Hand-over after visiting a university robotics group

The group studies how people react to social robots and builds most of its own test equipment. For its next study it needs a small wheeled robot with a display for a face that looks creepy on purpose. It should unsettle people before it moves or speaks. They want one robot this year, and no repeat is planned.

**How it is used.** One person at a time stands about a metre away, reads the display and answers by touching it. A session leader is always in the room. Floors are indoor, hard and level, with bevelled door sills up to 10 mm.

**What they need**
- Height 800 to 1,050 mm. For some sessions the same robot must be made shorter, below 750 mm.
- It turns on the spot between chairs 400 mm apart.
- Mass 7 kg at most, so that one person can lift it.
- A picture at least 130 mm wide, facing the eyes of a standing adult.
- At least 0.25 m/s, and 1.5 hours of running on a charge.
- It must not rock when it starts or when a fingertip touches the display.
- It will run into walls and furniture at full speed. Allow 170 N on its front, low down; it must neither fall over nor break.
- People will grab it. A 20 N pull by hand anywhere on the body must break nothing.
- Anything pointed is rounded to at least 1.5 mm.
- No screw heads in view.
- The leader can stop it at the robot and from across the room.

**On our side.** We are a prototype shop that mainly prints plastics. One robot pays for no moulds or special tooling, and our filament printer can't take a piece 250 mm across.

# The design

**A tall thing on a small footprint**

The footprint and the height pull against each other. A robot that turns between chairs 400 mm apart has a wheelbase of perhaps 250 mm, and it carries a display at hip height. So I settle what it rolls on first.

I could build a drive base. At 6 kg, starting at 0.9 m/s² on 72 mm wheels, each of two wheels needs 6 × (0.9 + 0.03 × 9.81) × 0.036 / 2 = 0.13 N m, which is easy. But it also needs a battery, charger, motor drivers, bumper and obstacle sensors, all developed for one robot. I buy an iRobot Create 3 instead. It is 340 mm long, carries 9 kg, runs at 0.306 m/s, and gives 5 V at 3 A from a USB-C socket. I estimate its wheels at 0.35 N m rated. Its top plate has a 12 mm grid of holes for M3, so nothing on it has to be drilled.

**Keeping it upright**

I estimate the centre of mass at 270 mm above the floor and only 8 mm ahead of the axle. Starting at 0.9 m/s² tips the robot back with 6 × 0.9 × 270 = 1,460 N mm. The weight resists with 59 × 8 = 470 N mm. The base has a caster in front and none behind, so the robot would rock at every start.

Ballast in the front of the column would have to weigh about 1 kg, which takes the robot to its mass limit. A rigid rear caster has a different fault. With the nose on a sill, the two casters would carry the body and leave the drive wheels pressed down only by their suspension springs. So the rear caster goes on a sprung trailing arm. A nose raised 10 mm pushes the rear caster up by 10 × 144 / 117 = 12 mm, and the arm gives 16.

The spring has 1.2 mm wire, 12 mm outside diameter and six active coils, about 2.7 N/mm. Shortened by 7 mm it gives 19 N. At 40 mm from the pivot, against the roller at 72, that leaves 11 N on the floor. The resistance becomes 11 × 144 + 470 = 2,050 N mm, above the 1,460.

The base's own cargo drawer has no room for this arm, so I print another that slides on the same rails. A hood in it carries the arm's pin, its spring and both stops. If the caster catches on a sill, the wheels, whose peak torque I put at 0.9 N m each, can pull with 2 × 0.9 / 0.036 = 50 N at most and would draw the drawer out. The heads of two M3 screws therefore stand in the base's lead hole and hold it. From 120 mm behind the axle the drawer's floor slopes up, which gives the tail more clearance while the nose is raised.

**The body and its face**

A smooth round column would look like a household appliance. I want something hard and mineral: an eight-sided column, 274 mm across corners, with an edge facing forward. The head is cut like a gem, and three spikes lean in different directions. There are no arms and no neck.

An upright display would sit about 40° off a standing person's line of sight: its centre is at 775 mm, and eyes at 1,600 mm a metre away are 40° above level. I slope the face 47° from level, so it looks up at 43°. A 7 inch touch panel shows through a window of 156 × 88 mm.

The column is 253 mm across flats, too wide for the filament printer. Cut into panels it would fit, with glue lines down the visible faces. Sintered PA12 gives each section in one piece, with its catches and undercuts and no tooling. Walls are 4 mm. The lower section's foot is 298 mm across, wider than our powder chamber's short side, so that section is printed on its side. All the nylon is dyed by hand.

I divide the column into three, at 366 and 644 mm. Each upper section has a lip that drops 15 mm into the one below and stands on a ledge. Four barbs on long tongues hold it, and a thin blade pushed through the 2.5 mm seam releases them. Screws through the wall would be simpler, but they would show. Both seams are identical, so the head also fits straight onto the lower section and the robot becomes 277.5 mm shorter. One rib and slot prevent a section going on turned.

The foot is held by eight M3 × 20 screws from under the top plate, with lock nuts inside. Its holes are 4 mm, so the screws float and take up the print's scatter. A bump of 170 N stops 6 kg at 28 m/s². With 3.2 kg of body centred about 400 mm above the plate, that is 36 N m at the foot, or 36,000 × 96 / 46,080 = 75 N on the most loaded screw.

The spikes are hollow, with 3 mm walls, and are glued in by pegs. In nylon they would strike hard if a grab toppled the robot onto someone, so they are soft TPU, 85 Shore A, made on the filament printer in the column's blue. A 20 N pull at the tip of the longest one bends its peg, a 20 mm tube with a 12 mm bore, at 20 × 90 / 684 = 2.6 MPa. The rear one is shorter but has a thinner peg, which sees 20 × 52 / 377 = 2.8 MPa. The TPU bends far under that, but I take it to tear only above 10 MPa, even across its layers.

**Leads and the stop**

A Raspberry Pi 4 lies behind the panel on the frame that holds the panel in. Computer and panel take 8.5 W, or 1.7 A of the 3 A. One USB-C lead of 1 m climbs from the drawer through the column, held by a split eye in each of the two lower sections. Short HDMI and USB leads serve the panel. In the short build, the spare length is looped inside.

The column covers the base's own buttons. I put a push button inside the drawer's finger slot, wired up to the computer, which then tells the base to halt.

That button needs a crouch and a working computer. So a latching stop button stands on the head, beside the spikes, and cuts the computer's 5 V; its contact carries 3 A. Set square to the facet, which slopes 26°, it would turn a 30 N press into 13 N sideways and topple the robot. It therefore stands upright on a level seat. There, 36 mm behind the axle, the same press tips the robot back with 30 × 36 = 1,080 N mm, under the 2,050 that resist. Two wires of 0.2 m, spliced into the 5 V core of the USB-C lead, push onto its tabs when the head is connected.

**Putting it together**

1. Twist off the base's top plate and pull out its drawer.
2. Fit caster, arm, spring and button to the new drawer. Plug in the lead, slide the drawer in and drive its two screws through the lead hole.
3. Screw the lower section to the plate, pass the leads through and twist the plate on.
4. Glue in the spikes. Drop the stop button into its seat and tighten its nut through the head's open end. Lay the panel in the head and slide the frame, with its pads and the computer already on it, up into two hooks. Two screws at its lower edge are reached through the head's open end.
5. Press on the middle section, connect the head and press it on.

For service, the blade opens either seam. The drawer comes out once the plate is off and its two screws are removed.

**Against the brief**

- Height: met, 932 mm. Short build: met, about 655 mm.
- Turning between chairs: met, 352 mm swept.
- Mass: met, about 6 kg by estimate.
- Picture: met, 154 mm wide, within a few degrees of square to the eyes.
- Speed: met, 0.306 m/s. Running time: 26 Wh / 16 W = 1.6 h, which a new battery meets on paper with little to spare; to be tested.
- Starting without rocking: met by calculation at a steady 0.9 m/s²; the jolt as it sets off is to be tested.
- Touching the display: a press of about 3.5 N square to the glass, at the picture's upper edge, starts to lift the front caster. A light touch is safe; a hard jab leans the robot back onto the arm's stop. To be tested; if people press harder than 3.5 N there, the arm needs a stiffer spring, worked out against the load it takes off the drive wheels.
- Sills: the belly is 14 mm up, the wheels' own arms 11, and the caster's arm has the travel, but the force of the base's wheel springs is unknown. To be tested. The robot tilts about 5° on a 10 mm sill, so it should cross slowly and squarely.
- Bump: to be tested. The robot carries 0.5 × 6 × 0.306² = 0.28 J, and tipping over the weakest diagonal takes about 0.6 J, less what the wheels' springs give back, which I don't know. The strength of the plate's twist lock is open too.
- 20 N pull: missed, since such a pull can topple the robot and the fall may break it. The spikes hold by calculation; their pull, their glue and the catches are to be tested. A steady diagonal push at the top lifts the far wheel, which carries 15 N, at only 15 × 166 / 932 = 2.7 N, so the leader has to stay near. That doesn't prevent a fall, so the base needs skids out on its diagonals, clear of sills and of the bumper's travel, though, being over 10 mm up, they touch only after a lean of about 6°, which moves the weight 20 mm sideways. Even at the rim, 116 mm out at the rear, they then hold a push straight from the side only up to 59 × (116 − 20) / 932 = 6.1 N at the top. How to fix them to a base that isn't drilled, and how far its wheel springs let it lean, has still to be worked out. A harder grab still topples it, which is why the spikes are soft. Skids alone therefore don't meet this need: the head, its panel and the seams must also be made to survive a fall, or the group must say what it can accept, which I have still to ask.
- Points: met, 2 mm radius at the spikes' tips; the head's facets meet in blunt edges that stay unrounded. Screw heads: met, none in view.
- Stopping: provided for, by radio and by two buttons, but not yet shown, since all rely on software. The drawer's button is only 74 mm above the floor, so the leader has to crouch for it; the head's is 875 mm up, or about 600 in the short build. There is no independent emergency stop and no brake. Both stay open: if the group can't do without them, a cut-off for the base's drives and a brake have to be worked out. The head's button cuts the computer's 5 V; that the base then halts for want of commands, and how soon, has to be tested, as do the other two ways. The base's cliff sensors guard only forward travel, so it stays away from stairs.
- Creepy: to be tested; that is the study.

The drawer's tunnel, the rails, the lead hole and the caster's stem must be measured on the delivered units before the drawer and arm are printed.

The model that follows has no skids yet, and I hold back its release for them and for the group's answers.

design.py (build123d, millimetres) builds the pieces and their assembly, and ends with product, the parts list, where each made piece names the folder of its shop programs. Its other words: bodies: what moves as one, the first standing still; joins: how the copies of a body hold; joints: a tree, each at 0 in the pose drawn; stops: copies that meet at the end of a range; rolls: how it runs on the floor; springs: their two ends; cables: drawn only; order: each copy with the way it comes from, and how far; show: about six seconds of the product at work; along: threaded on before the wire is fixed; carries: the load of its use; yearly: how many are made in a year; spec: the ratings, loads, sizes and flows of such a product; turn: leaves its place by turning; drives: what moves each axis. Part 1 of 2:

FILE: design.py
"""A social robot made to look creepy: a faceted column of three sections with a screen face and three spikes, on a bought iRobot Create 3 base.

The front is -y and the robot's left is +x. Angles round the base count from straight ahead toward the left.
"""

import functools
import math

from build123d import *


# ---------------------------------------------------------------- column
COLUMN_R = 137  # to the corners of the octagon
SHELL_WALL = 4
FOOT_R, FOOT_TOP_R, FOOT_EDGE, FOOT_TOP = 149, 138, 1.5, 96
FOOT_BORE, FOOT_FLOOR = 196, 4
FOOT_NOTCHES, FOOT_NOTCH_DEPTH = ((21, 3), (50, 15)), 3  # angle and span, on each side
LOWER_TOP, SEAM_GAP, MIDDLE_LENGTH = 366, 2.5, 275
MIDDLE_Z = LOWER_TOP + SEAM_GAP
HEAD_Z = MIDDLE_Z + MIDDLE_LENGTH + SEAM_GAP
LIP_DEPTH, LIP_WALL, LIP_PLAY, LEDGE = 15, 2.5, 0.3, 4  # the lock between two sections
CATCH_W, CATCH_SLIT, BARB, BARB_TOP, CATCH_PLAY = 12, 1.2, 0.8, 4.8, 0.5
TONGUE, TONGUE_GAP = 25, 0.8  # a catch is rooted so far above its seam
SEAM_KEY_ANGLE, SEAM_KEY_W = 157.5, 6  # a rib that lets a section on only one way round
LEAD_D, CLIP_Y, CLIP_HEIGHT = 4.5, 124, 170  # the computer's lead, and its clip in each section below the head

# ---------------------------------------------------------------- head
KITE_FOOT, KITE_WAIST, KITE_TIP, APEX = 729, 779, 832, 876
CHIN = 684
FACE_SLOPE = math.degrees(math.atan2(KITE_TIP - CHIN, COLUMN_R))
WINDOW, WINDOW_DOWN = (156, 88), 78  # its centre lies so far down the face from the column's axis
SPIKES = {  # point (y, z), lean to the rear, half angle, peg's diameter, peg's end below the point
    "front": ((-14, 937), -15.5, 15.5, 20, 114),
    "middle": ((79, 915), 18, 20, 20, 84),
    "rear": ((141, 857), 46, 20, 16, 70),
}
SPIKE_TIP_R, SPIKE_WALL, GLUE_GAP = 2, 3, 0.2
SCREEN = (165, 100, 6.5)  # 7 inch panel
SCREEN_DRIVER = ((-70, -16), (-36, 14))  # its board
SCREEN_HDMI_X, SCREEN_USB_X = -32, -58
RETAINER_T, RETAINER_BOSS = 3, 6
FOAM_PAD, FOAM_FITTED = (30, 6, 3), 2
RETAINER_Z = SCREEN[2] + FOAM_FITTED
RETAINER_XS, RETAINER_Y, HOOK_DEPTH = (-45, 45), 56, 4  # two hooks above the screen and two screws below it
RETAINER_SCREWS = [(x, RETAINER_Y) for x in RETAINER_XS]
COMPUTER, COMPUTER_AT = (85, 56, 1.5), (31, -6)  # it lies half turned, with power and video sockets down the face
COMPUTER_HOLES = [(x, y) for x in (-39, 19) for y in (-24.5, 24.5)]  # Raspberry Pi pattern, 58 x 49
COMPUTER_POWER_X, COMPUTER_HDMI_X, COMPUTER_USB_Y = -31.3, -16.5, -19
HEADER, HEADER_AT, HEADER_PITCH = (50, 5, 8.5), (-10, 24.5), 2.54
STANDOFF_L, STANDOFF_AF = 10, 5
STOP_AT, STOP_Z, STOP_SEAT = (54, 36), 856, (36, 24)  # the stop button stands upright on a level seat, of this diameter and depth
STOP_NECK, STOP_BODY, STOP_COLLAR, STOP_NUT = (16, 12), (14, 26), (22, 3), (19, 3)  # across, and reach from the seat; the nut's height
STOP_CAP, STOP_STEM, STOP_TRAVEL = (29, 8, 19), 8, 4  # the red head's diameter, underside and top

# ---------------------------------------------------------------- base: an iRobot Create 3, bought whole; only its outside is drawn
BASE_R, BASE_TOP, SKIRT_Z = 164, 87, 23
WALL, UNDERSIDE = 3, 16  # with its bottom cover, the belly clears a door sill of 13
FLOOR = UNDERSIDE + WALL
DECK_Z, PLATE_Z = 81.5, 84  # undersides of top cover and top plate
DECK_R, PLATE_R, RING_R = 155, 151, 152
GRID, GRID_HOLE, GRID_R = 12, 3.5, 130  # the Create 3 mounting grid, for M3
FOOT_SCREWS = [(sx * i * GRID, sy * j * GRID) for i, j in ((8, 4), (4, 8)) for sx in (1, -1) for sy in (1, -1)]
FOOT_HOLE = 4  # in the foot: with nuts above it, the screws float and take up the print's scatter
TWIST, LUG_R, LUG_ANGLES = 3, 140, (30, 105, 166, -166, -105, -30)  # the top plate's twist lock; the rear hooks hold it down on its pin
LUG_W, LUG_STEM, LUG_TOE, LUG_T, LUG_PLAY = 10, 5, 6, 3.5, 0.4
LOCK_AT, LOCK_PIN, LOCK_LEAF = (0, 144), (5, 2.8), (32, 12)  # a pin on a leaf, which reaches almost through the plate
LOCK_TAB_END, LOCK_TAB_Z = 160, (70, 73)  # its release lies just inside the bay's slot
LEAD_HOLE_AT, LEAD_HOLE = (0, 84), (36, 22)
FRONT_R, CHASSIS_LIP_R = 156.5, 163.5  # the chassis behind the bumper
BOTTOM_T, BOTTOM_W, BOTTOM_Y = 2, 170, (-101, 54)  # bottom cover
BUTTON_Y, BUTTONS, LIGHT_RING_D = -70, ((-24, 10), (0, 17), (24, 10)), 28  # x and diameter
PORT, PORT_Z = (8.4, 2.6, 6.2), 66  # USB-C socket of the adapter board, in the wall ahead of the bay
CLIFF_WINDOW, CLIFF_R, CLIFF_ANGLES = (17, 7), 146, (15, 70)
TRACKER_AT, TRACKER_LENS = (48, 5), 12
CONTACT_AT, CONTACT_PAD = (45, -112), (16, 18)  # charging contacts

# ---------------------------------------------------------------- bumper
BUMPER_R, BUMPER_LIP_R, BUMPER_TOP, BUMPER_FOOT = 176, 156, 88, 25.5
BUMPER_BEND, BUMPER_END_Y, BUMPER_TRAVEL = 73, -5, 4
PANE_Z, PANE_T, PANE_ANGLE, PANE_CORNER = (44, 74), 1.5, 69, 8
STRIP_R, STRIP_ANGLE = 161, 68
RECEIVER_Y, RECEIVER_D, RECEIVER_H = -154.5, 20.5, 9
NOTCH_Y, NOTCH_D = -156.5, 38

# ---------------------------------------------------------------- cargo bay: a printed drawer in the place of the base's own, which has no room for the sprung caster
BAY_HALF, BAY_FRONT, BAY_WING_Y, BAY_TOP, BAY_CORNER = 100, 54, 89.5, 81, 8
BAY_SLOT = (74, 60, 12)  # width above, width below, depth
BAY_PLAY, RAIL_Z, RAIL_H = 0.4, (44, 48), 2.5
BAY_NOTCH, BAY_RAMP_Y = 90, 120  # from here back its floor rises, and stays off the ground while the nose is on a sill
BAY_NOTCH_Z = 58.5
BAY_SCREW, BAY_SCREW_X, BAY_BOSS = (3, 5, 5.5, 3, 2.5), 11.5, 9  # thread, length, head, its height, key
BAY_SCREW_Y = LEAD_HOLE_AT[1] + (LEAD_HOLE[1] - BAY_SCREW[2]) / 2 - 2 * BAY_PLAY  # two heads stand in the base's lead hole, and keep the bay in when its caster meets a sill
BAY_SCREW_Z = PLATE_Z - BAY_SCREW[3] - 0.5  # the top plate turns over them
POWER_AT, POWER_LUG = (19, 151, 74), (14, 4)  # the column covers the base's keys, so a button for the computer lies inside the bay's slot
POWER_NECK, POWER_BODY, POWER_CAP, POWER_NUT, POWER_TRAVEL = (7, 3), (9.5, 14), (4, 8), (10, 1.8), 1.5  # across, and reach from the lug's face

# ---------------------------------------------------------------- the base's wheels and their arms
TRACK, WHEEL_D, TYRE_W, TYRE_BORE = 235, 72, 16, 56
TREADS, TREAD_GROOVE = 18, (4, 1.8)
AXLE_Z = WHEEL_D / 2
ARM = 68  # from the pivot to the axle
PIVOT_Y, DROP = -ARM, 26
CASE_X, CASE_R0, CASE_R1, CASE_PLAY = (86.5, 107.5), 19, 25, 0.2  # an arm's two faces, and its radius at the pivot and at the axle
HUB_RIM, HUB_NOSE_D, ARCH_GAP = 1.2, 19, 2

# ---------------------------------------------------------------- casters
FRONT_CASTER_Y, REAR_CASTER_Y, TRAIL = -125, 136, 8  # the base takes a second caster under its bay for tall loads
ROLLER_D, ROLLER_END_D, ROLLER_W, ROLLER_BORE, PIN_D = 22, 19, 16, 3.1, 3
FORK_D, FORK_TOP, WELL_D = 42, 35, 46
SKID_Z, SKID_ANGLE, ROLLER_GAP = 3.5, 33, 0.6  # the fork's nose is a ramp that lifts the roller onto a sill
STEM_D, STEM_Z, STEM_GROOVE = 7.97, (24, 51.5), (6, 0.75)
CASTER_BUSH = (8, 12, 12, 16, 2)  # bore, outside, length, flange, its thickness
M8_WASHER, END_PLAY, NYLON_PRESS = (16, 8.4, 1.6), 0.2, 0.1
WELL_TOP = FORK_TOP + CASTER_BUSH[4]
BUSH_TOP = FORK_TOP + CASTER_BUSH[2]
CLIP_Z = BUSH_TOP + M8_WASHER[2] + END_PLAY
SWING_AT, SWING = (72, 27), (-4, 13)  # the arm's pivot (y, z), and its stops
SWING_W, SWING_HUB_D, SWING_TOP, SWING_HORN = 40, 12, 41, (16, 8, 20)
SWING_PIN, SWING_PIN_HEAD, SWING_GROOVE, SWING_BORE = (5, 55), (8, 1.5), (4, 0.75), 5.1
CASTER_SPRING_Y, SPRING_PIP = 112, (9, 2.5)
CASTER_SPRING = dict(wire=1.2, outer=12, active_coils=6, free_length=28, fitted_length=21, ends="closed")
HOOD_W, HOOD_ROOF, HOOD_SLOPE = WELL_D + 2 * WALL, SWING_TOP + CASTER_SPRING["fitted_length"], (36, 12)

# ---------------------------------------------------------------- screws
CLEAR, PILOT, BOSS_D = 3.3, 2.3, 7  # for the 2.9 tapping screw
INSERT_D, INSERT_L = 4, 5
M3_WASHER, M3_NUT = (7, 3.2, 0.5), (3, 5.5, 4)

UP = (Align.CENTER, Align.CENTER, Align.MIN)
CUT = Mode.SUBTRACT
SIDES = {"left": 1, "right": -1}
ORIGIN = [(0, 0)]


# ================================================================ features
def polar(radius, angle):
    return radius * math.sin(math.radians(angle)), -radius * math.cos(math.radians(angle))


def both(spots):
    """The spots on the left, then their mirror images."""
    return [(side * x, y) for side in (1, -1) for x, y in spots]


def around(middle, size):
    return middle - size / 2, middle + size / 2


def block(xs, ys, zs, mode=Mode.ADD):
    with Locations((sum(xs) / 2, sum(ys) / 2, sum(zs) / 2)):
        Box(abs(xs[1] - xs[0]), abs(ys[1] - ys[0]), abs(zs[1] - zs[0]), mode=mode)


def rounds(spots, d, span, mode=Mode.ADD, plane=Plane.XY):
    """Bosses or holes at the spots of a plane, between two levels."""
    with Locations(*[plane.location * Pos(x, y, min(span)) for x, y in spots]):
        Cylinder(d / 2, abs(span[1] - span[0]), align=UP, mode=mode)


def lead_in(spots, d, level, way, size=0.4, plane=Plane.XY):
    """A chamfer at the mouth of a bore that runs from level along way (1 or -1)."""
    with Locations(*[plane.location * Location((x, y, level), (0 if way > 0 else 180, 0, 0)) for x, y in spots]):
        Cone(d / 2 + size, d / 2 - size, 2 * size, align=UP, mode=CUT)


def ring(profile, start=0, end=360, mode=Mode.ADD):
    """A profile of (radius, z), revolved between two angles."""
    with BuildSketch(Plane.XZ.rotated((0, 0, start - 90))) as section:
        Polygon(*profile, align=None)
    revolve(section.sketch, Axis.Z, end - start, mode=mode)


def band(radii, zs, start=0, end=360, mode=Mode.ADD):
    ring([(radii[0], zs[0]), (radii[1], zs[0]), (radii[1], zs[1]), (radii[0], zs[1])], start, end, mode)


def prism(outline, span, plane=Plane.XY, mode=Mode.ADD):
    with BuildSketch(plane.offset(min(span))) as section:
        Polygon(*outline, align=None)
    extrude(section.sketch, abs(span[1] - span[0]), dir=plane.z_dir, mode=mode)


def rounded(size, radius, at, span, mode=Mode.ADD):
    with BuildSketch(Plane.XY.offset(span[0])) as section:
        with Locations(at):
            RectangleRounded(*size, radius)
    extrude(section.sketch, span[1] - span[0], mode=mode)


def turned(radius, angle, z=0):
    """A place on the base's rim, with -y pointing outward."""
    return Location((*polar(radius, angle), z), (0, 0, angle))


# ================================================================ column and head
FLAT_R = COLUMN_R * math.cos(math.radians(22.5))
KITE_TIP_R = COLUMN_R - (COLUMN_R - FLAT_R**2 / COLUMN_R) * (KITE_TIP - KITE_FOOT) / (KITE_WAIST - KITE_FOOT)  # each kite is flat
LIP_INSET = SHELL_WALL + LIP_PLAY
CATCH_ANGLES = (22.5, 112.5, 202.5, 292.5)
FACE = Plane((0, 0, KITE_TIP), (1, 0, 0), (0, -math.sin(math.radians(FACE_SLOPE)), math.cos(math.radians(FACE_SLOPE))))
BEHIND_FACE = Plane(FACE.from_local_coords((0, -WINDOW_DOWN, -SHELL_WALL)), (1, 0, 0), -FACE.z_dir)  # its y runs down the face
COMPUTER_Z = RETAINER_Z + RETAINER_BOSS + STANDOFF_L


def octagon(inset, zs, mode=Mode.ADD):
    with BuildSketch(Plane.XY.offset(zs[0])) as section:
        RegularPolygon((FLAT_R - inset) * COLUMN_R / FLAT_R, 8)
    extrude(section.sketch, zs[1] - zs[0], mode=mode)


def lip(z):
    """The spigot under a section's wall. It stands on the ledge of the section below, and four sprung barbs hold it down.

    Their tongues cross the seam, where a blade presses them in again.
    """
    end, out, high = z - SEAM_GAP - LIP_DEPTH, FLAT_R - LIP_INSET, LIP_PLAY + BARB
    with BuildPart() as spigot:
        octagon(LIP_INSET, (end, z))
        chamfer(spigot.edges().group_by(Axis.Z)[0], 0.8)
        octagon(0, (z, z + LEDGE))
        octagon(LIP_INSET + LIP_WALL, (end, z + LEDGE), CUT)
    add(spigot.part)
    with Locations(turned(out, SEAM_KEY_ANGLE)):
        block(around(0, SEAM_KEY_W + 1), (-1, LIP_WALL + 1), (end, end + LIP_DEPTH - 1), CUT)
    for angle in CATCH_ANGLES:
        with Locations(turned(out, angle)):
            block(around(0, CATCH_W), (-1, LIP_WALL), (z + 1, z + TONGUE + 6))
            block(around(0, CATCH_W), (-TONGUE_GAP, 0), (z - 1, z + TONGUE), CUT)
            block(around(0, CATCH_W), (-1, LIP_WALL + 1), (end, end + 1), CUT)
            for side in (1, -1):
                block((side * CATCH_W / 2, side * (CATCH_W / 2 + CATCH_SLIT)), (-TONGUE_GAP, LIP_WALL + 1), (end, z + TONGUE), CUT)
        barb = [(out - 1, end + 1.5), (out, end + 1.5), (out + high, end + 4), (out + high, end + BARB_TOP), (out - 1, end + BARB_TOP)]
        prism(barb, around(0, CATCH_W), Plane.XZ.rotated((0, 0, angle - 90)))


def socket(top):
    """The ledge, the key and the four pockets inside a section's upper end."""
    seat, inside = top - LIP_DEPTH, FLAT_R - SHELL_WALL
    with BuildPart() as ledge:
        octagon(0, (seat - LEDGE, seat))
        octagon(LIP_INSET + LIP_WALL, (seat - LEDGE, seat), CUT)
    add(ledge.part)
    half, tip = SEAM_KEY_W / 2, top - 2
    key = [(-half, seat), (half, seat), (half, tip - 2), (half - 1.5, tip), (1.5 - half, tip), (-half, tip - 2)]
    prism(key, (-LIP_PLAY - LIP_WALL, 1), Plane(turned(inside, SEAM_KEY_ANGLE) * Plane.XZ.location))
    for angle in CATCH_ANGLES:
        with Locations(turned(inside, angle)):
            block(around(0, CATCH_W + 2), (-BARB - 0.6, 0.1), (seat + 1, seat + BARB_TOP + CATCH_PLAY), CUT)
        plane = Plane.XZ.rotated((0, 0, angle - 90))
        prism([(inside - 0.1, top - 3.3), (inside + BARB + 0.5, top), (inside - 0.1, top)], around(0, CATCH_W + 2), plane, CUT)


def lead_clip(z):
    """A split eye in the rear corner, which grips the lead."""
    zs = around(z, 8)
    block(around(0, 4), (CLIP_Y, COLUMN_R - SHELL_WALL + 1), zs)
    rounds([(0, CLIP_Y)], LEAD_D + 4.5, zs)
    rounds([(0, CLIP_Y)], LEAD_D, zs, CUT)
    block(around(0, LEAD_D - 1), (CLIP_Y - 6, CLIP_Y), zs, CUT)


def make_lower_shell():
    with BuildPart() as shell:
        ring([(0, BASE_TOP), (FOOT_R, BASE_TOP), (FOOT_R, BASE_TOP + FOOT_EDGE), (FOOT_TOP_R, FOOT_TOP), (0, FOOT_TOP)])
        rounds([(0, NOTCH_Y)], NOTCH_D, (BASE_TOP, FOOT_TOP), CUT)
        for side in (1, -1):
            for angle, span in FOOT_NOTCHES:
                band((FOOT_R - FOOT_NOTCH_DEPTH, FOOT_R + 1), (BASE_TOP, FOOT_TOP), *around(side * angle, span), CUT)
        octagon(0, (FOOT_TOP, LOWER_TOP))
        octagon(SHELL_WALL, (BASE_TOP + FOOT_FLOOR, LOWER_TOP), CUT)
        rounds(ORIGIN, FOOT_BORE, (BASE_TOP, FOOT_TOP), CUT)
        rounds(FOOT_SCREWS, 10, (BASE_TOP, FOOT_TOP))
        rounds(FOOT_SCREWS, FOOT_HOLE, (BASE_TOP, FOOT_TOP), CUT)
        for angle in range(0, 360, 45):  # a gusset in each corner
            corner = COLUMN_R - SHELL_WALL + 1
            prism([(FOOT_BORE / 2 + 6, BASE_TOP + 1), (corner, BASE_TOP + 1), (corner, BASE_TOP + 50)], around(0, 3), Plane.XZ.rotated((0, 0, angle)))
        socket(LOWER_TOP)
        lead_clip(BASE_TOP + CLIP_HEIGHT)
    return shell.part


def make_middle_shell():
    with BuildPart() as shell:
        octagon(0, (0, MIDDLE_LENGTH))
        octagon(SHELL_WALL, (0, MIDDLE_LENGTH), CUT)
        lip(0)
        socket(MIDDLE_LENGTH)
        lead_clip(CLIP_HEIGHT)
    return shell.part


@functools.cache
def crown(inset):
    """The head as a solid, cut like a gem: kites, triangles between them, a low pyramid, and the face."""
    with BuildPart() as gem:
        octagon(inset, (HEAD_Z, APEX + 10))
        for angle in range(45, 360, 45):
            foot, tip, next_tip = Vector(*polar(COLUMN_R, angle), KITE_FOOT), Vector(*polar(KITE_TIP_R, angle), KITE_TIP), Vector(*polar(KITE_TIP_R, angle + 45), KITE_TIP)
            before, after = (Vector(*polar(FLAT_R, angle + half), KITE_WAIST) for half in (-22.5, 22.5))
            for a, b, c in ((foot, after, before), (after, next_tip, tip), (tip, next_tip, Vector(0, 0, APEX))):
                split(bisect_by=Plane(a, z_dir=(b - a).cross(c - a)).offset(-inset), keep=Keep.BOTTOM)
        split(bisect_by=FACE.offset(-inset), keep=Keep.BOTTOM)
    return gem.part


def spike_plane(which):
    """Its origin is the spike's point, and z runs out along the spike."""
    (y, z), lean = SPIKES[which][:2]
    return Plane((0, y, z), (1, 0, 0), (0, math.sin(math.radians(lean)), math.cos(math.radians(lean))))


def make_head_shell():
    with BuildPart() as head:
        add(crown(0))
        with BuildPart(mode=CUT):
            add(crown(SHELL_WALL))
            for which, (*_, peg, depth) in SPIKES.items():
                rounds(ORIGIN, peg + 6, (-depth, 0), CUT, spike_plane(which))
        for which, (*_, peg, depth) in SPIKES.items():
            rounds(ORIGIN, peg + 2 * GLUE_GAP, (-depth - 1, 0), CUT, spike_plane(which))
        with BuildPart() as seat:  # level, so that the stop button is pressed straight down
            rounds([STOP_AT], STOP_SEAT[0], (STOP_Z - STOP_SEAT[1], STOP_Z))
            fillet(seat.edges().group_by(Axis.Z)[-1], 1.5)
        rounds([STOP_AT], STOP_SEAT[0] - 2 * SHELL_WALL, (STOP_Z - STOP_SEAT[1] - 1, STOP_Z - SHELL_WALL), CUT)
        rounds([STOP_AT], STOP_NECK[0] + 0.3, (STOP_Z - SHELL_WALL, STOP_Z), CUT)
        lip(HEAD_Z)
        with Locations(BEHIND_FACE.location):
            block(around(0, SCREEN[0] + 5), around(0, SCREEN[1] + 5), (-1, 4))  # the rim that centres the screen
        rounds(RETAINER_SCREWS, BOSS_D + 1, (-1, RETAINER_Z), plane=BEHIND_FACE)
        rounds(RETAINER_SCREWS, PILOT, (0, RETAINER_Z), CUT, BEHIND_FACE)
        mouth, roof = HOOK_DEPTH / 2 - RETAINER_Y, RETAINER_Z + RETAINER_T
        with Locations(BEHIND_FACE.location):
            for x in RETAINER_XS:  # the retainer's tongues slide up into these hooks, where no driver would reach a screw
                block(around(x, 16), (mouth - HOOK_DEPTH - 4, mouth), (-1, roof + 3))
                block(around(x, 10.6), (mouth - HOOK_DEPTH - 0.5, mouth), (RETAINER_Z - 0.5, roof), CUT)
            block(around(0, SCREEN[0] + 0.6), around(0, SCREEN[1] + 0.6), (0, 5), CUT)
            block(around(0, WINDOW[0]), around(0, WINDOW[1]), (-SHELL_WALL - 1, 1), CUT)
    return head.part


def spike(which):
    """A hollow cone whose root fits the crown's facets, with a peg that is glued in."""
    _, _, half, peg, depth = SPIKES[which]
    taper, home, long = math.tan(math.radians(half)), spike_plane(which).location.inverse(), depth + 20
    with BuildPart() as cone:
        with BuildSketch(Plane.XZ):
            with BuildLine():
                ball = CenterArc((0, -SPIKE_TIP_R / math.sin(math.radians(half))), SPIKE_TIP_R, half, 90 - half)
                Polyline(ball @ 1, (0, -long), (long * taper, -long), ball @ 0)
            make_face()
        revolve(axis=Axis.Z)
        add(home * crown(0), mode=CUT)
        rounds(ORIGIN, peg, (-depth, -peg / 2 / taper - 4))
        chamfer(cone.edges().filter_by(GeomType.CIRCLE).filter_by(lambda e: abs(e.arc_center.Z + depth) < 0.01), 0.8)
        hollow_tip = SPIKE_WALL / math.sin(math.radians(half))
        with BuildPart(mode=CUT):
            ring([(0, -long), ((long - hollow_tip) * taper, -long), (2, -hollow_tip - 2 / taper), (0, -hollow_tip - 2 / taper)])
            add(home * crown(-SPIKE_WALL), mode=CUT)
            rounds(ORIGIN, peg - 2 * SPIKE_WALL - 2, (-depth, -peg / 2 / taper - hollow_tip))
    return cone.part


def make_front_spike():
    return spike("front")


def make_middle_spike():
    return spike("middle")


def make_rear_spike():
    return spike("rear")


def make_screen():
    (xs, ys), back = SCREEN_DRIVER, SCREEN[2]
    with BuildPart() as screen:
        Box(*SCREEN, align=UP)
        block(xs, ys, (back, back + 4))
        block(around(SCREEN_HDMI_X, 15), (ys[1] - 11, ys[1]), (back + 4, back + 10))
        block(around(SCREEN_USB_X, 8), (ys[1] - 6, ys[1]), (back + 4, back + 7))
    return screen.part


COMPUTER_SPOTS = [(COMPUTER_AT[0] - x, COMPUTER_AT[1] - y) for x, y in COMPUTER_HOLES]


def make_screen_retainer():
    """A frame whose foam pads press only on the panel's border; two bars carry the computer."""
    with BuildPart() as frame:
        rounded((SCREEN[0] + 4, SCREEN[1] + 4), 4, (0, 0), (0, RETAINER_T))
        for x, y in RETAINER_SCREWS:
            rounded((10, 16), 4, (x, y - 3), (0, RETAINER_T))
            tip, root = -y - HOOK_DEPTH / 2, -SCREEN[1] / 2
            prism([(root, 0), (root, RETAINER_T), (tip + 1.5, RETAINER_T), (tip, RETAINER_T - 1.2), (tip, 0)], around(x, 10), Plane.YZ)
        rounded((SCREEN[0] - 14, SCREEN[1] - 14), 6, (0, 0), (0, RETAINER_T), CUT)
        for x in {x for x, _ in COMPUTER_SPOTS}:
            block(around(x, 9), around(0, SCREEN[1] - 4), (1, RETAINER_BOSS))
        rounds(RETAINER_SCREWS, CLEAR, (0, RETAINER_T), CUT)
        rounds(COMPUTER_SPOTS, 2.8, (0, RETAINER_BOSS), CUT)
        rounds(COMPUTER_SPOTS, 5.6, (0, RETAINER_BOSS - 2), CUT)
    return frame.part


def make_foam_pad():
    with BuildPart() as pad:
        rounded(FOAM_PAD[:2], 1, (0, 0), (0, FOAM_PAD[2]))
    return pad.part


def make_computer():
    t, end, edge = COMPUTER[2], COMPUTER[0] / 2, COMPUTER[1] / 2
    with BuildPart() as computer:
        rounded(COMPUTER[:2], 3, (0, 0), (0, t))
        rounds(COMPUTER_HOLES, 2.7, (0, t), CUT)
        for y in (COMPUTER_USB_Y, COMPUTER_USB_Y + 18):
            block((end - 15, end + 2), around(y, 13), (t, t + 16))
        block((end - 19, end + 2), around(17.75, 16), (t, t + 13.5))  # network socket
        block(around(COMPUTER_POWER_X, 9), (-edge - 1, 6 - edge), (t, t + 3.2))
        for x in (COMPUTER_HDMI_X, COMPUTER_HDMI_X + 13.5):
            block(around(x, 7), (-edge - 1, 6 - edge), (t, t + 3))
        block(around(HEADER_AT[0], HEADER[0]), around(HEADER_AT[1], HEADER[1]), (t, t + HEADER[2]))  # pin header
        block(around(-13, 15), around(4.5, 15), (t, t + 4))  # processor and its heat sink
        for k in range(5):
            block(around(-20 + 3.5 * k, 1), around(4.5, 15), (t + 4, t + 11))
        block((-end - 2, -end + 13), around(0, 12), (-1.5, 0))  # memory card
    return computer.part


def make_standoff():
    with BuildPart() as standoff:
        with BuildSketch():
            RegularPolygon(STANDOFF_AF / 2, 6, major_radius=False, rotation=30)
            Circle(2.5 / 2, mode=CUT)
        extrude(amount=STANDOFF_L)
    return standoff.part


# ================================================================ base
BAY_SCREWS = both([(BAY_SCREW_X, BAY_SCREW_Y)])
REAR_PROFILE = [(0, UNDERSIDE), (BASE_R - 8, UNDERSIDE), (BASE_R, SKIRT_Z), (BASE_R, DECK_Z), (0, DECK_Z)]


def swung(y, z, angle):
    """Where a point of the caster's arm, counted from its pivot, lies at that angle."""
    return tuple((Pos(0, *SWING_AT) * Rot(angle, 0, 0) * Pos(0, y, z)).position)[1:]


def spring_pip(at, turn=Location()):
    with Locations(Pos(*at) * turn):
        Cone(SPRING_PIP[0] / 2, SPRING_PIP[0] / 2 - 1, SPRING_PIP[1], align=UP)


def caster_hood():
    """Covers the rear caster's arm, and carries its pin, its spring and both its stops."""
    front, (run, fall), across = BAY_FRONT + WALL, HOOD_SLOPE, Plane.YZ
    for wall, foot, mode in ((WALL, UNDERSIDE, Mode.ADD), (0, 0, CUT)):
        top = HOOD_ROOF + wall
        prism([(front - wall, foot), (REAR_CASTER_Y, foot), (REAR_CASTER_Y, top), (front + run - wall, top), (front - wall, top - fall)], around(0, WELL_D + 2 * wall), across, mode)
        rounds([(0, REAR_CASTER_Y)], WELL_D + 2 * wall, (foot, top), mode)
    rounds([(0, REAR_CASTER_Y - 6)], CASTER_BUSH[1] + 10, (HOOD_ROOF, HOOD_ROOF + WALL), CUT)  # the stem and its boss rise into it
    spring_pip((0, CASTER_SPRING_Y, HOOD_ROOF), Rot(180, 0, 0))
    low, high = (swung(SWING_HORN[1] / 2, z, SWING[0]) for z in (SWING_HORN[2] - 5, SWING_HORN[2] + 11))
    prism([low, (low[0] + 4, low[1]), (high[0] + 10, high[1] + 3), high], around(0, SWING_HORN[0]), across)  # meets the horn when the caster hangs
    near, far = (swung(REAR_CASTER_Y - SWING_AT[0] + y, SWING_TOP - SWING_AT[1], SWING[1]) for y in (-8, 4))
    for side in (1, -1):  # these meet the arm beside its bush
        prism([near, far, (far[0], HOOD_ROOF), (near[0], HOOD_ROOF)], (side * (SWING_W / 2 - 6), side * WELL_D / 2), across)
    rounds([SWING_AT], SWING_PIN[0] + 0.2, around(0, HOOD_W), CUT, across)
    lead_in([SWING_AT], SWING_PIN[0] + 0.2, HOOD_W / 2, -1, plane=across)


def bay_face(play):
    """The curved wall of the cargo bay, with its rounded upper corners."""
    with BuildPart() as face:
        with BuildSketch(Plane.YZ) as side:
            with Locations((BAY_WING_Y - play, SKIRT_Z - play)):
                Rectangle(BASE_R, BAY_TOP - SKIRT_Z + 2.25 * play, align=Align.MIN)
            fillet(side.vertices().group_by(Axis.X)[0].sort_by(Axis.Y)[-1], BAY_CORNER + play)
        extrude(amount=BASE_R + 1, both=True)
        band((BASE_R - WALL - play, BASE_R + play), (UNDERSIDE, BASE_TOP), mode=Mode.INTERSECT)
    return face.part


def make_chassis():
    """The base's closed body. Battery, boards, sensors and springs lie inside it."""
    tunnel, across, belly = BAY_HALF + BAY_PLAY, Plane.YZ, (UNDERSIDE - BOTTOM_T, UNDERSIDE)
    arch, caster = WHEEL_D + 2 * ARCH_GAP, [(0, FRONT_CASTER_Y)]
    with BuildPart() as chassis:
        ring(REAR_PROFILE, 90, 180)
        ring([(0, UNDERSIDE), (FRONT_R - 4.5, UNDERSIDE), (FRONT_R, UNDERSIDE + 4.5), (FRONT_R, DECK_Z), (0, DECK_Z)], 0, 90)
        band((FRONT_R - 1, CHASSIS_LIP_R), (BUMPER_FOOT, BUMPER_FOOT + WALL), 0, STRIP_ANGLE)  # the bumper's strip slides under it
        rounded((BOTTOM_W, BOTTOM_Y[1] - BOTTOM_Y[0]), 4, (0, sum(BOTTOM_Y) / 2), belly)
        rounded(CONTACT_PAD, 1, CONTACT_AT, belly)
        with Locations(*[turned(CLIFF_R, angle, UNDERSIDE) for angle in CLIFF_ANGLES]):
            Box(*CLIFF_WINDOW, WALL, align=UP, mode=CUT)
        for angle in LUG_ANGLES[:3]:  # room for the top plate's hooks
            band(around(LUG_R, LUG_W + 4), (DECK_Z - LUG_T - 1, DECK_Z), *around(angle, 4 * TWIST), CUT)
        # the cargo bay's tunnel and rail
        add(bay_face(BAY_PLAY), mode=CUT)
        block((-1, tunnel), (BAY_FRONT, BASE_R + 1), (0, BASE_TOP), CUT)
        block((0, tunnel + RAIL_H), (BAY_FRONT, BASE_R), (RAIL_Z[0] - BAY_PLAY, RAIL_Z[1]), CUT)
        # wells for the caster, the wheel's arm and the wheel
        rounds(caster, WELL_D, (0, FORK_TOP), CUT)
        block((CASE_X[0] - CASE_PLAY, CASE_X[1] + CASE_PLAY), (PIVOT_Y - CASE_R0 - ARCH_GAP, CASE_R1 + ARCH_GAP), (0, AXLE_Z + CASE_R1), CUT)
        xs = (CASE_X[1], (TRACK + TYRE_W) / 2 + HUB_RIM + ARCH_GAP)
        rounds([(0, AXLE_Z)], arch, xs, CUT, across)
        block(xs, around(0, arch), (0, AXLE_Z), CUT)
        split(bisect_by=Plane.YZ, keep=Keep.TOP)
        mirror(about=Plane.YZ)
        rounds([TRACKER_AT], TRACKER_LENS, belly, CUT)
        block(around(0, PORT[0]), (BAY_FRONT - PORT[2], BAY_FRONT), around(PORT_Z, PORT[1]), CUT)
    return chassis.part


def make_top_cover():
    zs = (DECK_Z, PLATE_Z)
    with BuildPart() as cover:
        with BuildSketch(Plane.XZ):
            with BuildLine():
                rim = Polyline((RING_R + 4, BASE_TOP), (RING_R, BASE_TOP), (RING_R, PLATE_Z), (0, PLATE_Z), (0, DECK_Z), (BASE_R, DECK_Z))
                RadiusArc(rim @ 1, rim @ 0, -9)
            make_face()
        revolve(axis=Axis.Z, revolution_arc=180)
        band((0, DECK_R), zs, -90, 90)
        rounds([(0, NOTCH_Y)], NOTCH_D, zs, CUT)
        # twist lock: slots for the hooks, and a sprung pin that rises into the plate
        for angle in LUG_ANGLES:
            with Locations(turned(LUG_R, angle)):
                block((-LUG_STEM - LUG_TOE - 2, 0), around(0, LUG_W + 1.6), zs, CUT)
        with Locations(Rot(0, 0, -TWIST / 2)):
            rounds(FOOT_SCREWS, 13, zs, CUT)  # the room for screw heads under the grid is drawn only where it is used
        (x, y), (long, wide) = LOCK_AT, LOCK_LEAF
        with BuildPart(mode=CUT):
            block(around(x, wide + 3), (y - long, y + 5.5), zs)
            block(around(x, wide), (y - long, y + 4), zs, CUT)
        rounds([LOCK_AT], LOCK_PIN[0], (PLATE_Z, PLATE_Z + LOCK_PIN[1]))
        chamfer(cover.edges(Select.LAST).group_by(Axis.Z)[-1], 0.3)
        block(around(x, wide), around(y, 8), (LOCK_TAB_Z[0], DECK_Z))
        block(around(x, wide), (y, LOCK_TAB_END), LOCK_TAB_Z)  # a fingertip in the bay's slot presses it down, and frees the plate
        rounded(LEAD_HOLE, 8, LEAD_HOLE_AT, zs, CUT)
        # buttons and light ring
        for x, d in (*BUTTONS, (0, LIGHT_RING_D)):
            with BuildSketch(Plane.XY.offset(PLATE_Z)):
                with Locations((x, BUTTON_Y)):
                    Circle(d / 2 + 0.5)
                    Circle(d / 2, mode=CUT)
            extrude(amount=-1, mode=CUT)
    return cover.part


def make_top_plate():
    zs, opening = (PLATE_Z, BASE_TOP), (68, 38)
    clear_of = lambda x, y, at, size: abs(x - at[0]) > size[0] / 2 + 3 or abs(y - at[1]) > size[1] / 2 + 3
    steps = [k * GRID for k in range(-10, 11)]
    grid = [(x, y) for x in steps for y in steps if math.hypot(x, y) <= GRID_R and clear_of(x, y, (0, BUTTON_Y), opening) and clear_of(x, y, LEAD_HOLE_AT, LEAD_HOLE)]
    toe = DECK_Z - LUG_PLAY
    with BuildPart() as plate:
        rounds(ORIGIN, 2 * PLATE_R, zs)
        chamfer(plate.edges().group_by(Axis.Z)[-1], 0.6)
        rounds([(0, NOTCH_Y)], NOTCH_D, zs, CUT)
        rounded(opening, 18, (0, BUTTON_Y), zs, CUT)
        rounded(LEAD_HOLE, 8, LEAD_HOLE_AT, zs, CUT)
        hook = [(-LUG_STEM, PLATE_Z), (-LUG_STEM, toe - LUG_T), (LUG_TOE, toe - LUG_T), (LUG_TOE, toe - 0.7), (LUG_TOE - 2, toe), (0, toe), (0, PLATE_Z)]
        for angle in LUG_ANGLES:
            prism(hook, around(0, LUG_W), Plane(turned(LUG_R, angle) * Plane.XZ.location))
        rounds(grid, GRID_HOLE, zs, CUT)
        rounds([LOCK_AT], LOCK_PIN[0] + 0.6, zs, CUT)
    return plate.part


def make_cargo_bay():
    wide, narrow, deep = BAY_SLOT
    inner = BASE_R - WALL
    ramp = Plane((0, BAY_RAMP_Y, UNDERSIDE), z_dir=(0, UNDERSIDE - SKIRT_Z, BASE_R + 2 - BAY_RAMP_Y))
    with BuildPart() as bay:
        ring(REAR_PROFILE, 90, 270)
        block(around(0, 2 * BAY_HALF), (BAY_FRONT, BASE_R + 1), (UNDERSIDE, BAY_TOP), Mode.INTERSECT)
        with BuildPart(mode=CUT):
            ring([(0, FLOOR), (inner - 6, FLOOR), (inner, FLOOR + 5.5), (inner, BASE_TOP), (0, BASE_TOP)], 90, 270)
            block(around(0, 2 * BAY_HALF - 5), (BAY_FRONT + 2.5, BASE_R), (FLOOR, BASE_TOP), Mode.INTERSECT)
            split(bisect_by=ramp.offset(WALL), keep=Keep.TOP)
        add(bay_face(0))
        caster_hood()
        split(bisect_by=ramp, keep=Keep.TOP)
        with BuildSketch(Plane.XZ.offset(-BASE_R + 20)) as slot:
            Polygon((-wide / 2, BAY_TOP), (-narrow / 2, BAY_TOP - deep), (narrow / 2, BAY_TOP - deep), (wide / 2, BAY_TOP), align=None)
            fillet(slot.vertices().group_by(Axis.Y)[0], 6)
        extrude(amount=-25, mode=CUT)
        block(around(0, BAY_NOTCH), (BAY_FRONT, BAY_FRONT + 3), (BAY_NOTCH_Z, BAY_TOP), CUT)  # for the USB-C plug, and to pass the plate's rear hooks
        for side in (1, -1):
            wall = side * BAY_HALF
            prism([(wall, BAY_FRONT + 1), (side * (BAY_HALF + RAIL_H), BAY_FRONT + 5), (side * (BAY_HALF + RAIL_H), 120), (wall, 120)], RAIL_Z)
            block((side * (BAY_SCREW_X - BAY_BOSS / 2), side * HOOD_W / 2), around(BAY_SCREW_Y, BAY_BOSS), (HOOD_ROOF + 1, BAY_SCREW_Z))  # the lock's tab passes between these two
        rounds(BAY_SCREWS, INSERT_D, (BAY_SCREW_Z - INSERT_L - 2, BAY_SCREW_Z), CUT)
        # the power button's lug
        (x, y, z), (across, thick) = POWER_AT, POWER_LUG
        block(around(x, across), (y - thick, y), (HOOD_ROOF, BAY_TOP))
        rounds([(x, z)], POWER_NECK[0] + 0.3, (-y, thick - y), CUT, Plane.XZ)
        lead_in([(x, z)], POWER_NECK[0] + 0.3, thick - y, -1, 0.3, Plane.XZ)
    return bay.part


# ================================================================ bumper
def bumper_body(inset):
    """Round in front, with flanks that run in to the body's radius, under a rounded shoulder."""
    radius, end = BUMPER_R - inset, BUMPER_END_Y + inset
    bend = polar(radius, BUMPER_BEND)
    with BuildPart() as body:
        with BuildSketch(Plane.XY.offset(BUMPER_FOOT)) as plan:
            with BuildLine():
                ThreePointArc((-bend[0], bend[1]), (0, -radius), bend)
                Polyline(bend, (BASE_R - inset, end), (inset - BASE_R, end), (-bend[0], bend[1]))
            make_face()
            fillet(plan.vertices().group_by(Axis.Y)[0], 70)
        extrude(amount=BUMPER_TOP - inset - BUMPER_FOOT)
        with BuildSketch(Plane.XZ):
            with BuildLine():
                start, stop = (BUMPER_LIP_R + 2, BUMPER_TOP - inset), (radius + 2, BUMPER_TOP - 15 - inset / 2)
                RadiusArc(start, stop, 30 - inset)
                Polyline(stop, (radius + 2, BUMPER_TOP + 1), (start[0], BUMPER_TOP + 1), start)
            make_face()
        revolve(axis=Axis.Z, mode=CUT)
    return body.part


def pane(play, radii, mode=Mode.ADD):
    """The infrared window's outline, with its rounded ends, between two radii."""
    angle = PANE_ANGLE + math.degrees(play / BUMPER_R)
    with BuildPart() as strip:
        band(radii, (PANE_Z[0] - play, PANE_Z[1] + play), -angle, angle)
        fillet(strip.edges().sort_by(SortBy.LENGTH)[:4], PANE_CORNER + play)
    add(strip.part, mode=mode)


def make_bumper():
    seat = (BUMPER_TOP - WALL - 1, BUMPER_TOP)
    with BuildPart() as bumper:
        add(bumper_body(0))
        add(bumper_body(WALL), mode=CUT)
        rounds(ORIGIN, 2 * BUMPER_LIP_R, seat, CUT)
        rounds([(0, RECEIVER_Y)], RECEIVER_D + 1, seat)
        pane(0, (BUMPER_R - PANE_T, BUMPER_R + 1), CUT)
        pane(0.6, (BUMPER_R - PANE_T / 2, BUMPER_R + 1), CUT)  # the seam round the window
    return bumper.part


def make_infrared_window():
    with BuildPart() as window:
        pane(0, (BUMPER_R - PANE_T, BUMPER_R))
    return window.part


def make_bumper_strip():
    with BuildPart() as strip:
        band((STRIP_R, BUMPER_R - 0.5), (SKIRT_Z, BUMPER_FOOT), -STRIP_ANGLE, STRIP_ANGLE)
    return strip.part


def make_docking_receiver():
    with BuildPart() as receiver:
        ring([(0, 0), (RECEIVER_D / 2 - 1, 0), (RECEIVER_D / 2 - 1, RECEIVER_H - 3.5), (RECEIVER_D / 2, RECEIVER_H - 3.5), (RECEIVER_D / 2, RECEIVER_H), (0, RECEIVER_H)])
        fillet(receiver.edges().group_by(Axis.Z)[-1], 1)
    return receiver.part


# ================================================================ the base's wheels
# Their z runs along the axle. The arm's x runs from its pivot to the wheel.
def make_gear_case():
    """A wheel's sprung arm, which holds its motor, gears and encoder."""
    sine = (CASE_R1 - CASE_R0) / ARM
    cosine = math.sqrt(1 - sine * sine)
    with BuildPart() as case:
        with BuildSketch(Plane.XY.offset(CASE_X[0])):
            with BuildLine():
                nose = ThreePointArc((-CASE_R0 * sine, CASE_R0 * cosine), (-CASE_R0, 0), (-CASE_R0 * sine, -CASE_R0 * cosine))
                tail = ThreePointArc((ARM - CASE_R1 * sine, -CASE_R1 * cosine), (ARM + CASE_R1, 0), (ARM - CASE_R1 * sine, CASE_R1 * cosine))
                Line(nose @ 1, tail @ 0)
                Line(tail @ 1, nose @ 0)
            make_face()
        extrude(amount=CASE_X[1] - CASE_X[0], dir=(0, 0, 1))
    return case.part


def make_wheel_hub():
    with BuildPart() as hub:
        rounds(ORIGIN, TYRE_BORE, around(0, TYRE_W + 2 * HUB_RIM))
        rounds(ORIGIN, HUB_NOSE_D, (CASE_X[1] - TRACK / 2, 0))
    return hub.part


def make_tyre_ring():
    """Its two rows of tread are staggered."""
    with BuildPart() as tyre:
        for row in (0, 1):
            with BuildSketch(Plane.XY.offset((row - 1) * TYRE_W / 2)):
                Circle(WHEEL_D / 2)
                Circle(TYRE_BORE / 2, mode=CUT)
                with PolarLocations(WHEEL_D / 2, TREADS, row * 180 / TREADS):
                    Rectangle(2 * TREAD_GROOVE[1], TREAD_GROOVE[0], mode=CUT)
            extrude(amount=TYRE_W / 2)
    return tyre.part


# ================================================================ casters
def make_caster_fork():
    """Its origin is on the floor, under the swivel."""
    axle, lip, waist = [(TRAIL, ROLLER_D / 2)], TRAIL - ROLLER_D / 2, 14
    with BuildPart() as fork:
        for z, y, d in ((SKID_Z, 6, 28), (waist, 0, FORK_D)):
            with BuildSketch(Plane.XY.offset(z)):
                with Locations((0, y)):
                    Circle(d / 2)
        loft()
        rounds(ORIGIN, FORK_D, (waist, FORK_TOP - 4))
        split(bisect_by=Plane((0, lip, SKID_Z), z_dir=(0, math.sin(math.radians(SKID_ANGLE)), math.cos(math.radians(SKID_ANGLE)))), keep=Keep.TOP)
        rounds(ORIGIN, CASTER_BUSH[3] - 1, (FORK_TOP - 4, FORK_TOP))
        rounds(axle, ROLLER_D + 2 * ROLLER_GAP, around(0, ROLLER_W + 0.6), CUT, Plane.YZ)
        for start, top in ((lip - ROLLER_GAP, ROLLER_D / 2), (TRAIL, ROLLER_D - 4)):
            block(around(0, ROLLER_W + 0.6), (start, FORK_D), (0, top), CUT)
        rounds(axle, PIN_D, around(0, ROLLER_W + 2), plane=Plane.YZ)
        rounds(ORIGIN, STEM_D, (STEM_Z[0], FORK_TOP), CUT)
    return fork.part


def make_caster_arm():
    """Its origin is on its pivot. The horn above the pivot is its lower stop."""
    reach, hub, across = REAR_CASTER_Y - SWING_AT[0], WELL_D - 0.6, Plane.YZ
    under, seat, top, boss = (z - SWING_AT[1] for z in (FORK_TOP, WELL_TOP, SWING_TOP, BUSH_TOP))
    knee, root, swivel = reach - WELL_D / 2, SWING_HUB_D / 2 - 1, [(0, reach)]
    with BuildPart() as arm:
        rounds(ORIGIN, SWING_HUB_D, around(0, hub), plane=across)
        chamfer(arm.edges().filter_by(GeomType.CIRCLE), 0.5)
        prism([(0, -root), (knee, 0), (knee, under), (reach, under), (reach, top), (knee - 9, top), (0, root)], around(0, SWING_W), across)
        rounds(swivel, SWING_W, (under, top))
        rounds(swivel, CASTER_BUSH[1] + 8, (top, boss))
        block(around(0, SWING_HORN[0]), around(0, SWING_HORN[1]), (0, SWING_HORN[2]))
        spring_pip((0, CASTER_SPRING_Y - SWING_AT[0], top))
        rounds(swivel, CASTER_BUSH[3] + 1, (under, seat), CUT)
        rounds(swivel, CASTER_BUSH[1] - NYLON_PRESS, (seat, boss), CUT)
        lead_in(swivel, CASTER_BUSH[1], seat, 1)
        rounds(ORIGIN, SWING_BORE, around(0, hub), CUT, across)
        for side in (1, -1):
            lead_in(ORIGIN, SWING_BORE, side * hub / 2, -side, plane=across)
    return arm.part


def make_caster_spring():
    outer, span = CASTER_SPRING["outer"], (0, CASTER_SPRING["fitted_length"])
    with BuildPart() as tube:
        rounds(ORIGIN, outer, span)
        rounds(ORIGIN, outer - 2 * CASTER_SPRING["wire"], span, CUT)
    return tube.part


def make_caster_stem():
    length, groove = STEM_Z[1] - STEM_Z[0], CLIP_Z - STEM_Z[0]
    with BuildPart() as stem:
        rounds(ORIGIN, STEM_D, (0, length))
        chamfer(stem.edges().filter_by(GeomType.CIRCLE), 0.3)
        band((STEM_GROOVE[0] / 2, STEM_D), (groove, groove + STEM_GROOVE[1]), mode=CUT)  # for a DIN 6799 clip
    return stem.part


def make_caster_roller():
    with BuildPart() as roller:
        with BuildSketch(Plane.XZ):
            with BuildLine():
                tread = ThreePointArc((ROLLER_END_D / 2, -ROLLER_W / 2), (ROLLER_D / 2, 0), (ROLLER_END_D / 2, ROLLER_W / 2))
                Polyline(tread @ 1, (ROLLER_BORE / 2, ROLLER_W / 2), (ROLLER_BORE / 2, -ROLLER_W / 2), tread @ 0)
            make_face()
        revolve(axis=Axis.Z)
    return roller.part


# ================================================================ electrics
def make_power_button():
    """The panel's face is z = 0."""
    (neck, reach), (body, deep) = POWER_NECK, POWER_BODY
    with BuildPart() as switch:
        rounds(ORIGIN, neck, (-POWER_LUG[1], reach))
        rounds(ORIGIN, body, (-deep, -POWER_LUG[1]))
        for side in (1, -1):
            block(around(side * 2, 0.5), around(0, 2), (-deep - 5, -deep))
        rounds(ORIGIN, POWER_CAP[0] + 0.1, (-POWER_TRAVEL, reach), CUT)
    return switch.part


def make_power_button_cap():
    with BuildPart() as cap:
        rounds(ORIGIN, POWER_CAP[0], (0, POWER_CAP[1]))
        fillet(cap.edges().group_by(Axis.Z)[-1], 0.5)
    return cap.part


def make_stop_button():
    """The seat's face is z = 0."""
    (neck, reach), (body, deep), (collar, high) = STOP_NECK, STOP_BODY, STOP_COLLAR
    with BuildPart() as switch:
        rounds(ORIGIN, collar, (0, high))
        rounds(ORIGIN, neck, (-reach, 0))
        rounds(ORIGIN, body, (-deep, -reach))
        for side in (1, -1):
            block(around(side * 4, 0.8), around(0, 2.8), (-deep - 5, -deep))
        rounds(ORIGIN, STOP_STEM + 0.1, (-STOP_TRAVEL, high), CUT)
    return switch.part


def make_stop_button_head():
    across, under, top = STOP_CAP
    with BuildPart() as mushroom:
        rounds(ORIGIN, STOP_STEM, (0, under))
        rounds(ORIGIN, across, (under, top))
        fillet(mushroom.edges().group_by(Axis.Z)[-1], 3)
    return mushroom.part


# ================================================================ standard parts
def pan_screw(d, length, head, high, point):
    with BuildPart() as screw:
        tip = 0.1 * d if point > 1 else d / 2 - point
        ring([(0, -length), (tip, -length), (d / 2, point - length), (d / 2, 0), (head / 2, 0), (head / 2, 0.55 * high), (0.32 * head, high), (0, high)])
        with PolarLocations(0, 2, angular_range=180):
            block(around(0, 0.5 * head), around(0, 0.12 * head), (0.4 * high, high), CUT)
    return screw.part


def cap_screw(d, length, head, high, key):
    with BuildPart() as screw:
        rounds(ORIGIN, d, (-length, 0))
        chamfer(screw.edges().group_by(Axis.Z)[0], 0.35)
        rounds(ORIGIN, head, (0, high))
        with BuildSketch(Plane.XY.offset(high)):
            RegularPolygon(key / 2, 6, major_radius=False)
        extrude(amount=-high / 2, mode=CUT)
    return screw.part


def washer(outside, bore, thickness):
    with BuildPart() as disc:
        rounds(ORIGIN, outside, (0, thickness))
        rounds(ORIGIN, bore, (0, thickness), CUT)
    return disc.part


def flanged_bush(bore, outside, length, flange, thick):
    """The flange's underside is z = 0."""
    with BuildPart() as bush:
        rounds(ORIGIN, outside, (thick - length, 0))
        rounds(ORIGIN, flange, (0, thick))
        rounds(ORIGIN, bore, (thick - length, thick), CUT)
        rims = bush.edges().filter_by(GeomType.CIRCLE).group_by(Axis.Z)
        chamfer(rims[0] + rims[-1], 0.3)
    return bush.part


def hex_nut(d, flats, high):
    with BuildPart() as nut:
        with BuildSketch():
            RegularPolygon(flats / 2, 6, major_radius=False)
            Circle(d / 2, mode=CUT)
        extrude(amount=high)
    return nut.part


def make_power_button_nut():
    return hex_nut(POWER_NECK[0], *POWER_NUT)


def make_stop_button_nut():
    return hex_nut(STOP_NECK[0], *STOP_NUT)


def make_insert():
    with BuildPart() as insert:
        rounds(ORIGIN, INSERT_D, (-INSERT_L, 0))
        rounds(ORIGIN, 3, (-INSERT_L, 0), CUT)
    return insert.part


def e_clip(outside, groove, mouth):
    with BuildPart() as clip:
        add(washer(outside, groove, 0.7))
        block((0, outside / 2), around(0, mouth), (0, 0.7), CUT)
    return clip.part


def make_stem_clip():
    return e_clip(12, STEM_GROOVE[0], 5.3)


def make_arm_pin_clip():
    return e_clip(9, SWING_GROOVE[0], 3.3)

def make_arm_pin():
    """The head's underside is z = 0."""
    groove = -HOOD_W - END_PLAY
    with BuildPart() as pin:
        rounds(ORIGIN, SWING_PIN[0], (-SWING_PIN[1], 0))
        chamfer(pin.edges().group_by(Axis.Z)[0], 0.6)
        rounds(ORIGIN, SWING_PIN_HEAD[0], (0, SWING_PIN_HEAD[1]))
        band((SWING_GROOVE[0] / 2, SWING_PIN[0]), (groove - SWING_GROOVE[1], groove), mode=CUT)
    return pin.part


# ================================================================ places
FLIP = Rot(180, 0, 0)


def on_arm(side, x=0, y=0, z=0):
    """A place in an arm's frame; y is up and z is outward on both sides."""
    return Plane((0, PIVOT_Y, AXLE_Z), (0, 1, 0), (side, 0, 0)).location * Pos(x, side * y, z)


def arms(x=0, y=0, z=0, turn=Location()):
    return [on_arm(side, x, y, z) * turn for side in (1, -1)]


def level(spots, z, turn=Location()):
    return [Pos(x, y, z) * turn for x, y in spots]


def behind_face(spots, z, turn=Location()):
    return [BEHIND_FACE.location * place for place in level(spots, z, turn)]


FRONT_CASTER, REAR_CASTER = Pos(0, FRONT_CASTER_Y, 0), Pos(0, REAR_CASTER_Y, 0)
ROLLER_AXLE = Location((0, TRAIL, ROLLER_D / 2), (0, 90, 0))
ALONG_Y = Rot(-90, 0, 0)
POWER_PLACE = Pos(*POWER_AT) * ALONG_Y
STOP_PLACE = Pos(*STOP_AT, STOP_Z)
SWING_PIN_PLACE = Location((HOOD_W / 2, *SWING_AT), (0, 90, 0))
SCREEN_PADS = [(x, side * ((SCREEN[1] - FOAM_PAD[1]) / 2 - 0.5)) for x in RETAINER_XS for side in (-1, 1)]

if __name__ == "__main__":
    screw, m3x20, m25x5 = pan_screw(2.9, 9.5, 5.5, 2.4, 2.3), pan_screw(3, 20, 5.6, 2.4, 0.35), pan_screw(2.5, 5, 5, 2.1, 0.3)

    def copies(piece, places):
        return [place * piece for place in places]

    assembly = Compound(children=[
        Location() * make_chassis(),  # Chassis-1
        Location() * make_top_cover(),  # Top cover-1
        Location() * make_top_plate(),  # Top plate-1
        Location() * make_bumper(),  # Bumper-1
        Location() * make_infrared_window(),  # Infrared window-1
        Location() * make_bumper_strip(),  # Bumper strip-1
        Pos(0, RECEIVER_Y, BUMPER_TOP) * make_docking_receiver(),  # Docking receiver-1
        on_arm(1) * make_gear_case(),  # Left gear case-1
        on_arm(-1) * make_gear_case(),  # Right gear case-1
        *copies(make_wheel_hub(), arms(ARM, z=TRACK / 2)),  # Wheel hub
        *copies(make_tyre_ring(), arms(ARM, z=TRACK / 2)),  # Tyre ring
        FRONT_CASTER * make_caster_fork(),  # Front caster fork-1
        FRONT_CASTER * ROLLER_AXLE * make_caster_roller(),  # Front caster roller-1

        Location() * make_cargo_bay(),  # Cargo bay-1
        *copies(make_insert(), level(BAY_SCREWS, BAY_SCREW_Z)),  # Insert
        *copies(cap_screw(*BAY_SCREW), level(BAY_SCREWS, BAY_SCREW_Z)),  # Bay screw
        POWER_PLACE * make_power_button(),  # Power button-1
        POWER_PLACE * make_power_button_cap(),  # Power button cap-1
        POWER_PLACE * make_power_button_nut(),  # Power button nut-1

        Location() * make_lower_shell(),  # Lower shell-1
        *copies(m3x20, level(FOOT_SCREWS, PLATE_Z, FLIP)),  # Foot screw
        *copies(washer(*M3_WASHER), level(FOOT_SCREWS, FOOT_TOP)),  # Foot washer
        *copies(hex_nut(*M3_NUT), level(FOOT_SCREWS, FOOT_TOP + M3_WASHER[2])),  # Foot nut
        Pos(0, 0, MIDDLE_Z) * make_middle_shell(),  # Middle shell-1
        Location() * make_head_shell(),  # Head shell-1
        spike_plane("front").location * make_front_spike(),  # Front spike-1
        spike_plane("middle").location * make_middle_spike(),  # Middle spike-1
        spike_plane("rear").location * make_rear_spike(),  # Rear spike-1
        STOP_PLACE * make_stop_button(),  # Stop button-1
        STOP_PLACE * make_stop_button_head(),  # Stop button head-1
        STOP_PLACE * Pos(0, 0, -SHELL_WALL) * FLIP * make_stop_button_nut(),  # Stop button nut-1
        BEHIND_FACE.location * make_screen(),  # Touch screen-1
        *copies(make_screen_retainer(), behind_face(ORIGIN, RETAINER_Z)),  # Screen retainer
        *copies(make_foam_pad(), behind_face(SCREEN_PADS, RETAINER_Z, FLIP)),  # Foam pad
        *copies(screw, behind_face(RETAINER_SCREWS, RETAINER_Z + RETAINER_T)),  # Retainer screw
        *copies(make_standoff(), behind_face(COMPUTER_SPOTS, COMPUTER_Z - STANDOFF_L)),  # Standoff
        *copies(m25x5, behind_face(COMPUTER_SPOTS, COMPUTER_Z - STANDOFF_L - 2, FLIP)),  # Standoff screw
        *copies(make_computer(), behind_face([COMPUTER_AT], COMPUTER_Z, Rot(0, 0, 180))),  # Computer
        *copies(m25x5, behind_face(COMPUTER_SPOTS, COMPUTER_Z + COMPUTER[2])),  # Computer screw

        REAR_CASTER * make_caster_fork(),  # Caster fork-1
        REAR_CASTER * Pos(0, 0, STEM_Z[0]) * make_caster_stem(),  # Caster stem-1
        REAR_CASTER * ROLLER_AXLE * make_caster_roller(),  # Caster roller-1
        REAR_CASTER * Pos(0, 0, WELL_TOP) * FLIP * flanged_bush(*CASTER_BUSH),  # Caster bush-1
        REAR_CASTER * Pos(0, 0, BUSH_TOP) * washer(*M8_WASHER),  # Stem washer-1
        REAR_CASTER * Pos(0, 0, CLIP_Z) * make_stem_clip(),  # Stem clip-1
        Pos(0, *SWING_AT) * make_caster_arm(),  # Caster arm-1
        Pos(0, CASTER_SPRING_Y, SWING_TOP) * make_caster_spring(),  # Caster spring-1
        SWING_PIN_PLACE * make_arm_pin(),  # Arm pin-1
        SWING_PIN_PLACE * Pos(0, 0, -HOOD_W - END_PLAY - SWING_GROOVE[1]) * make_arm_pin_clip(),  # Arm pin clip-1
    ])
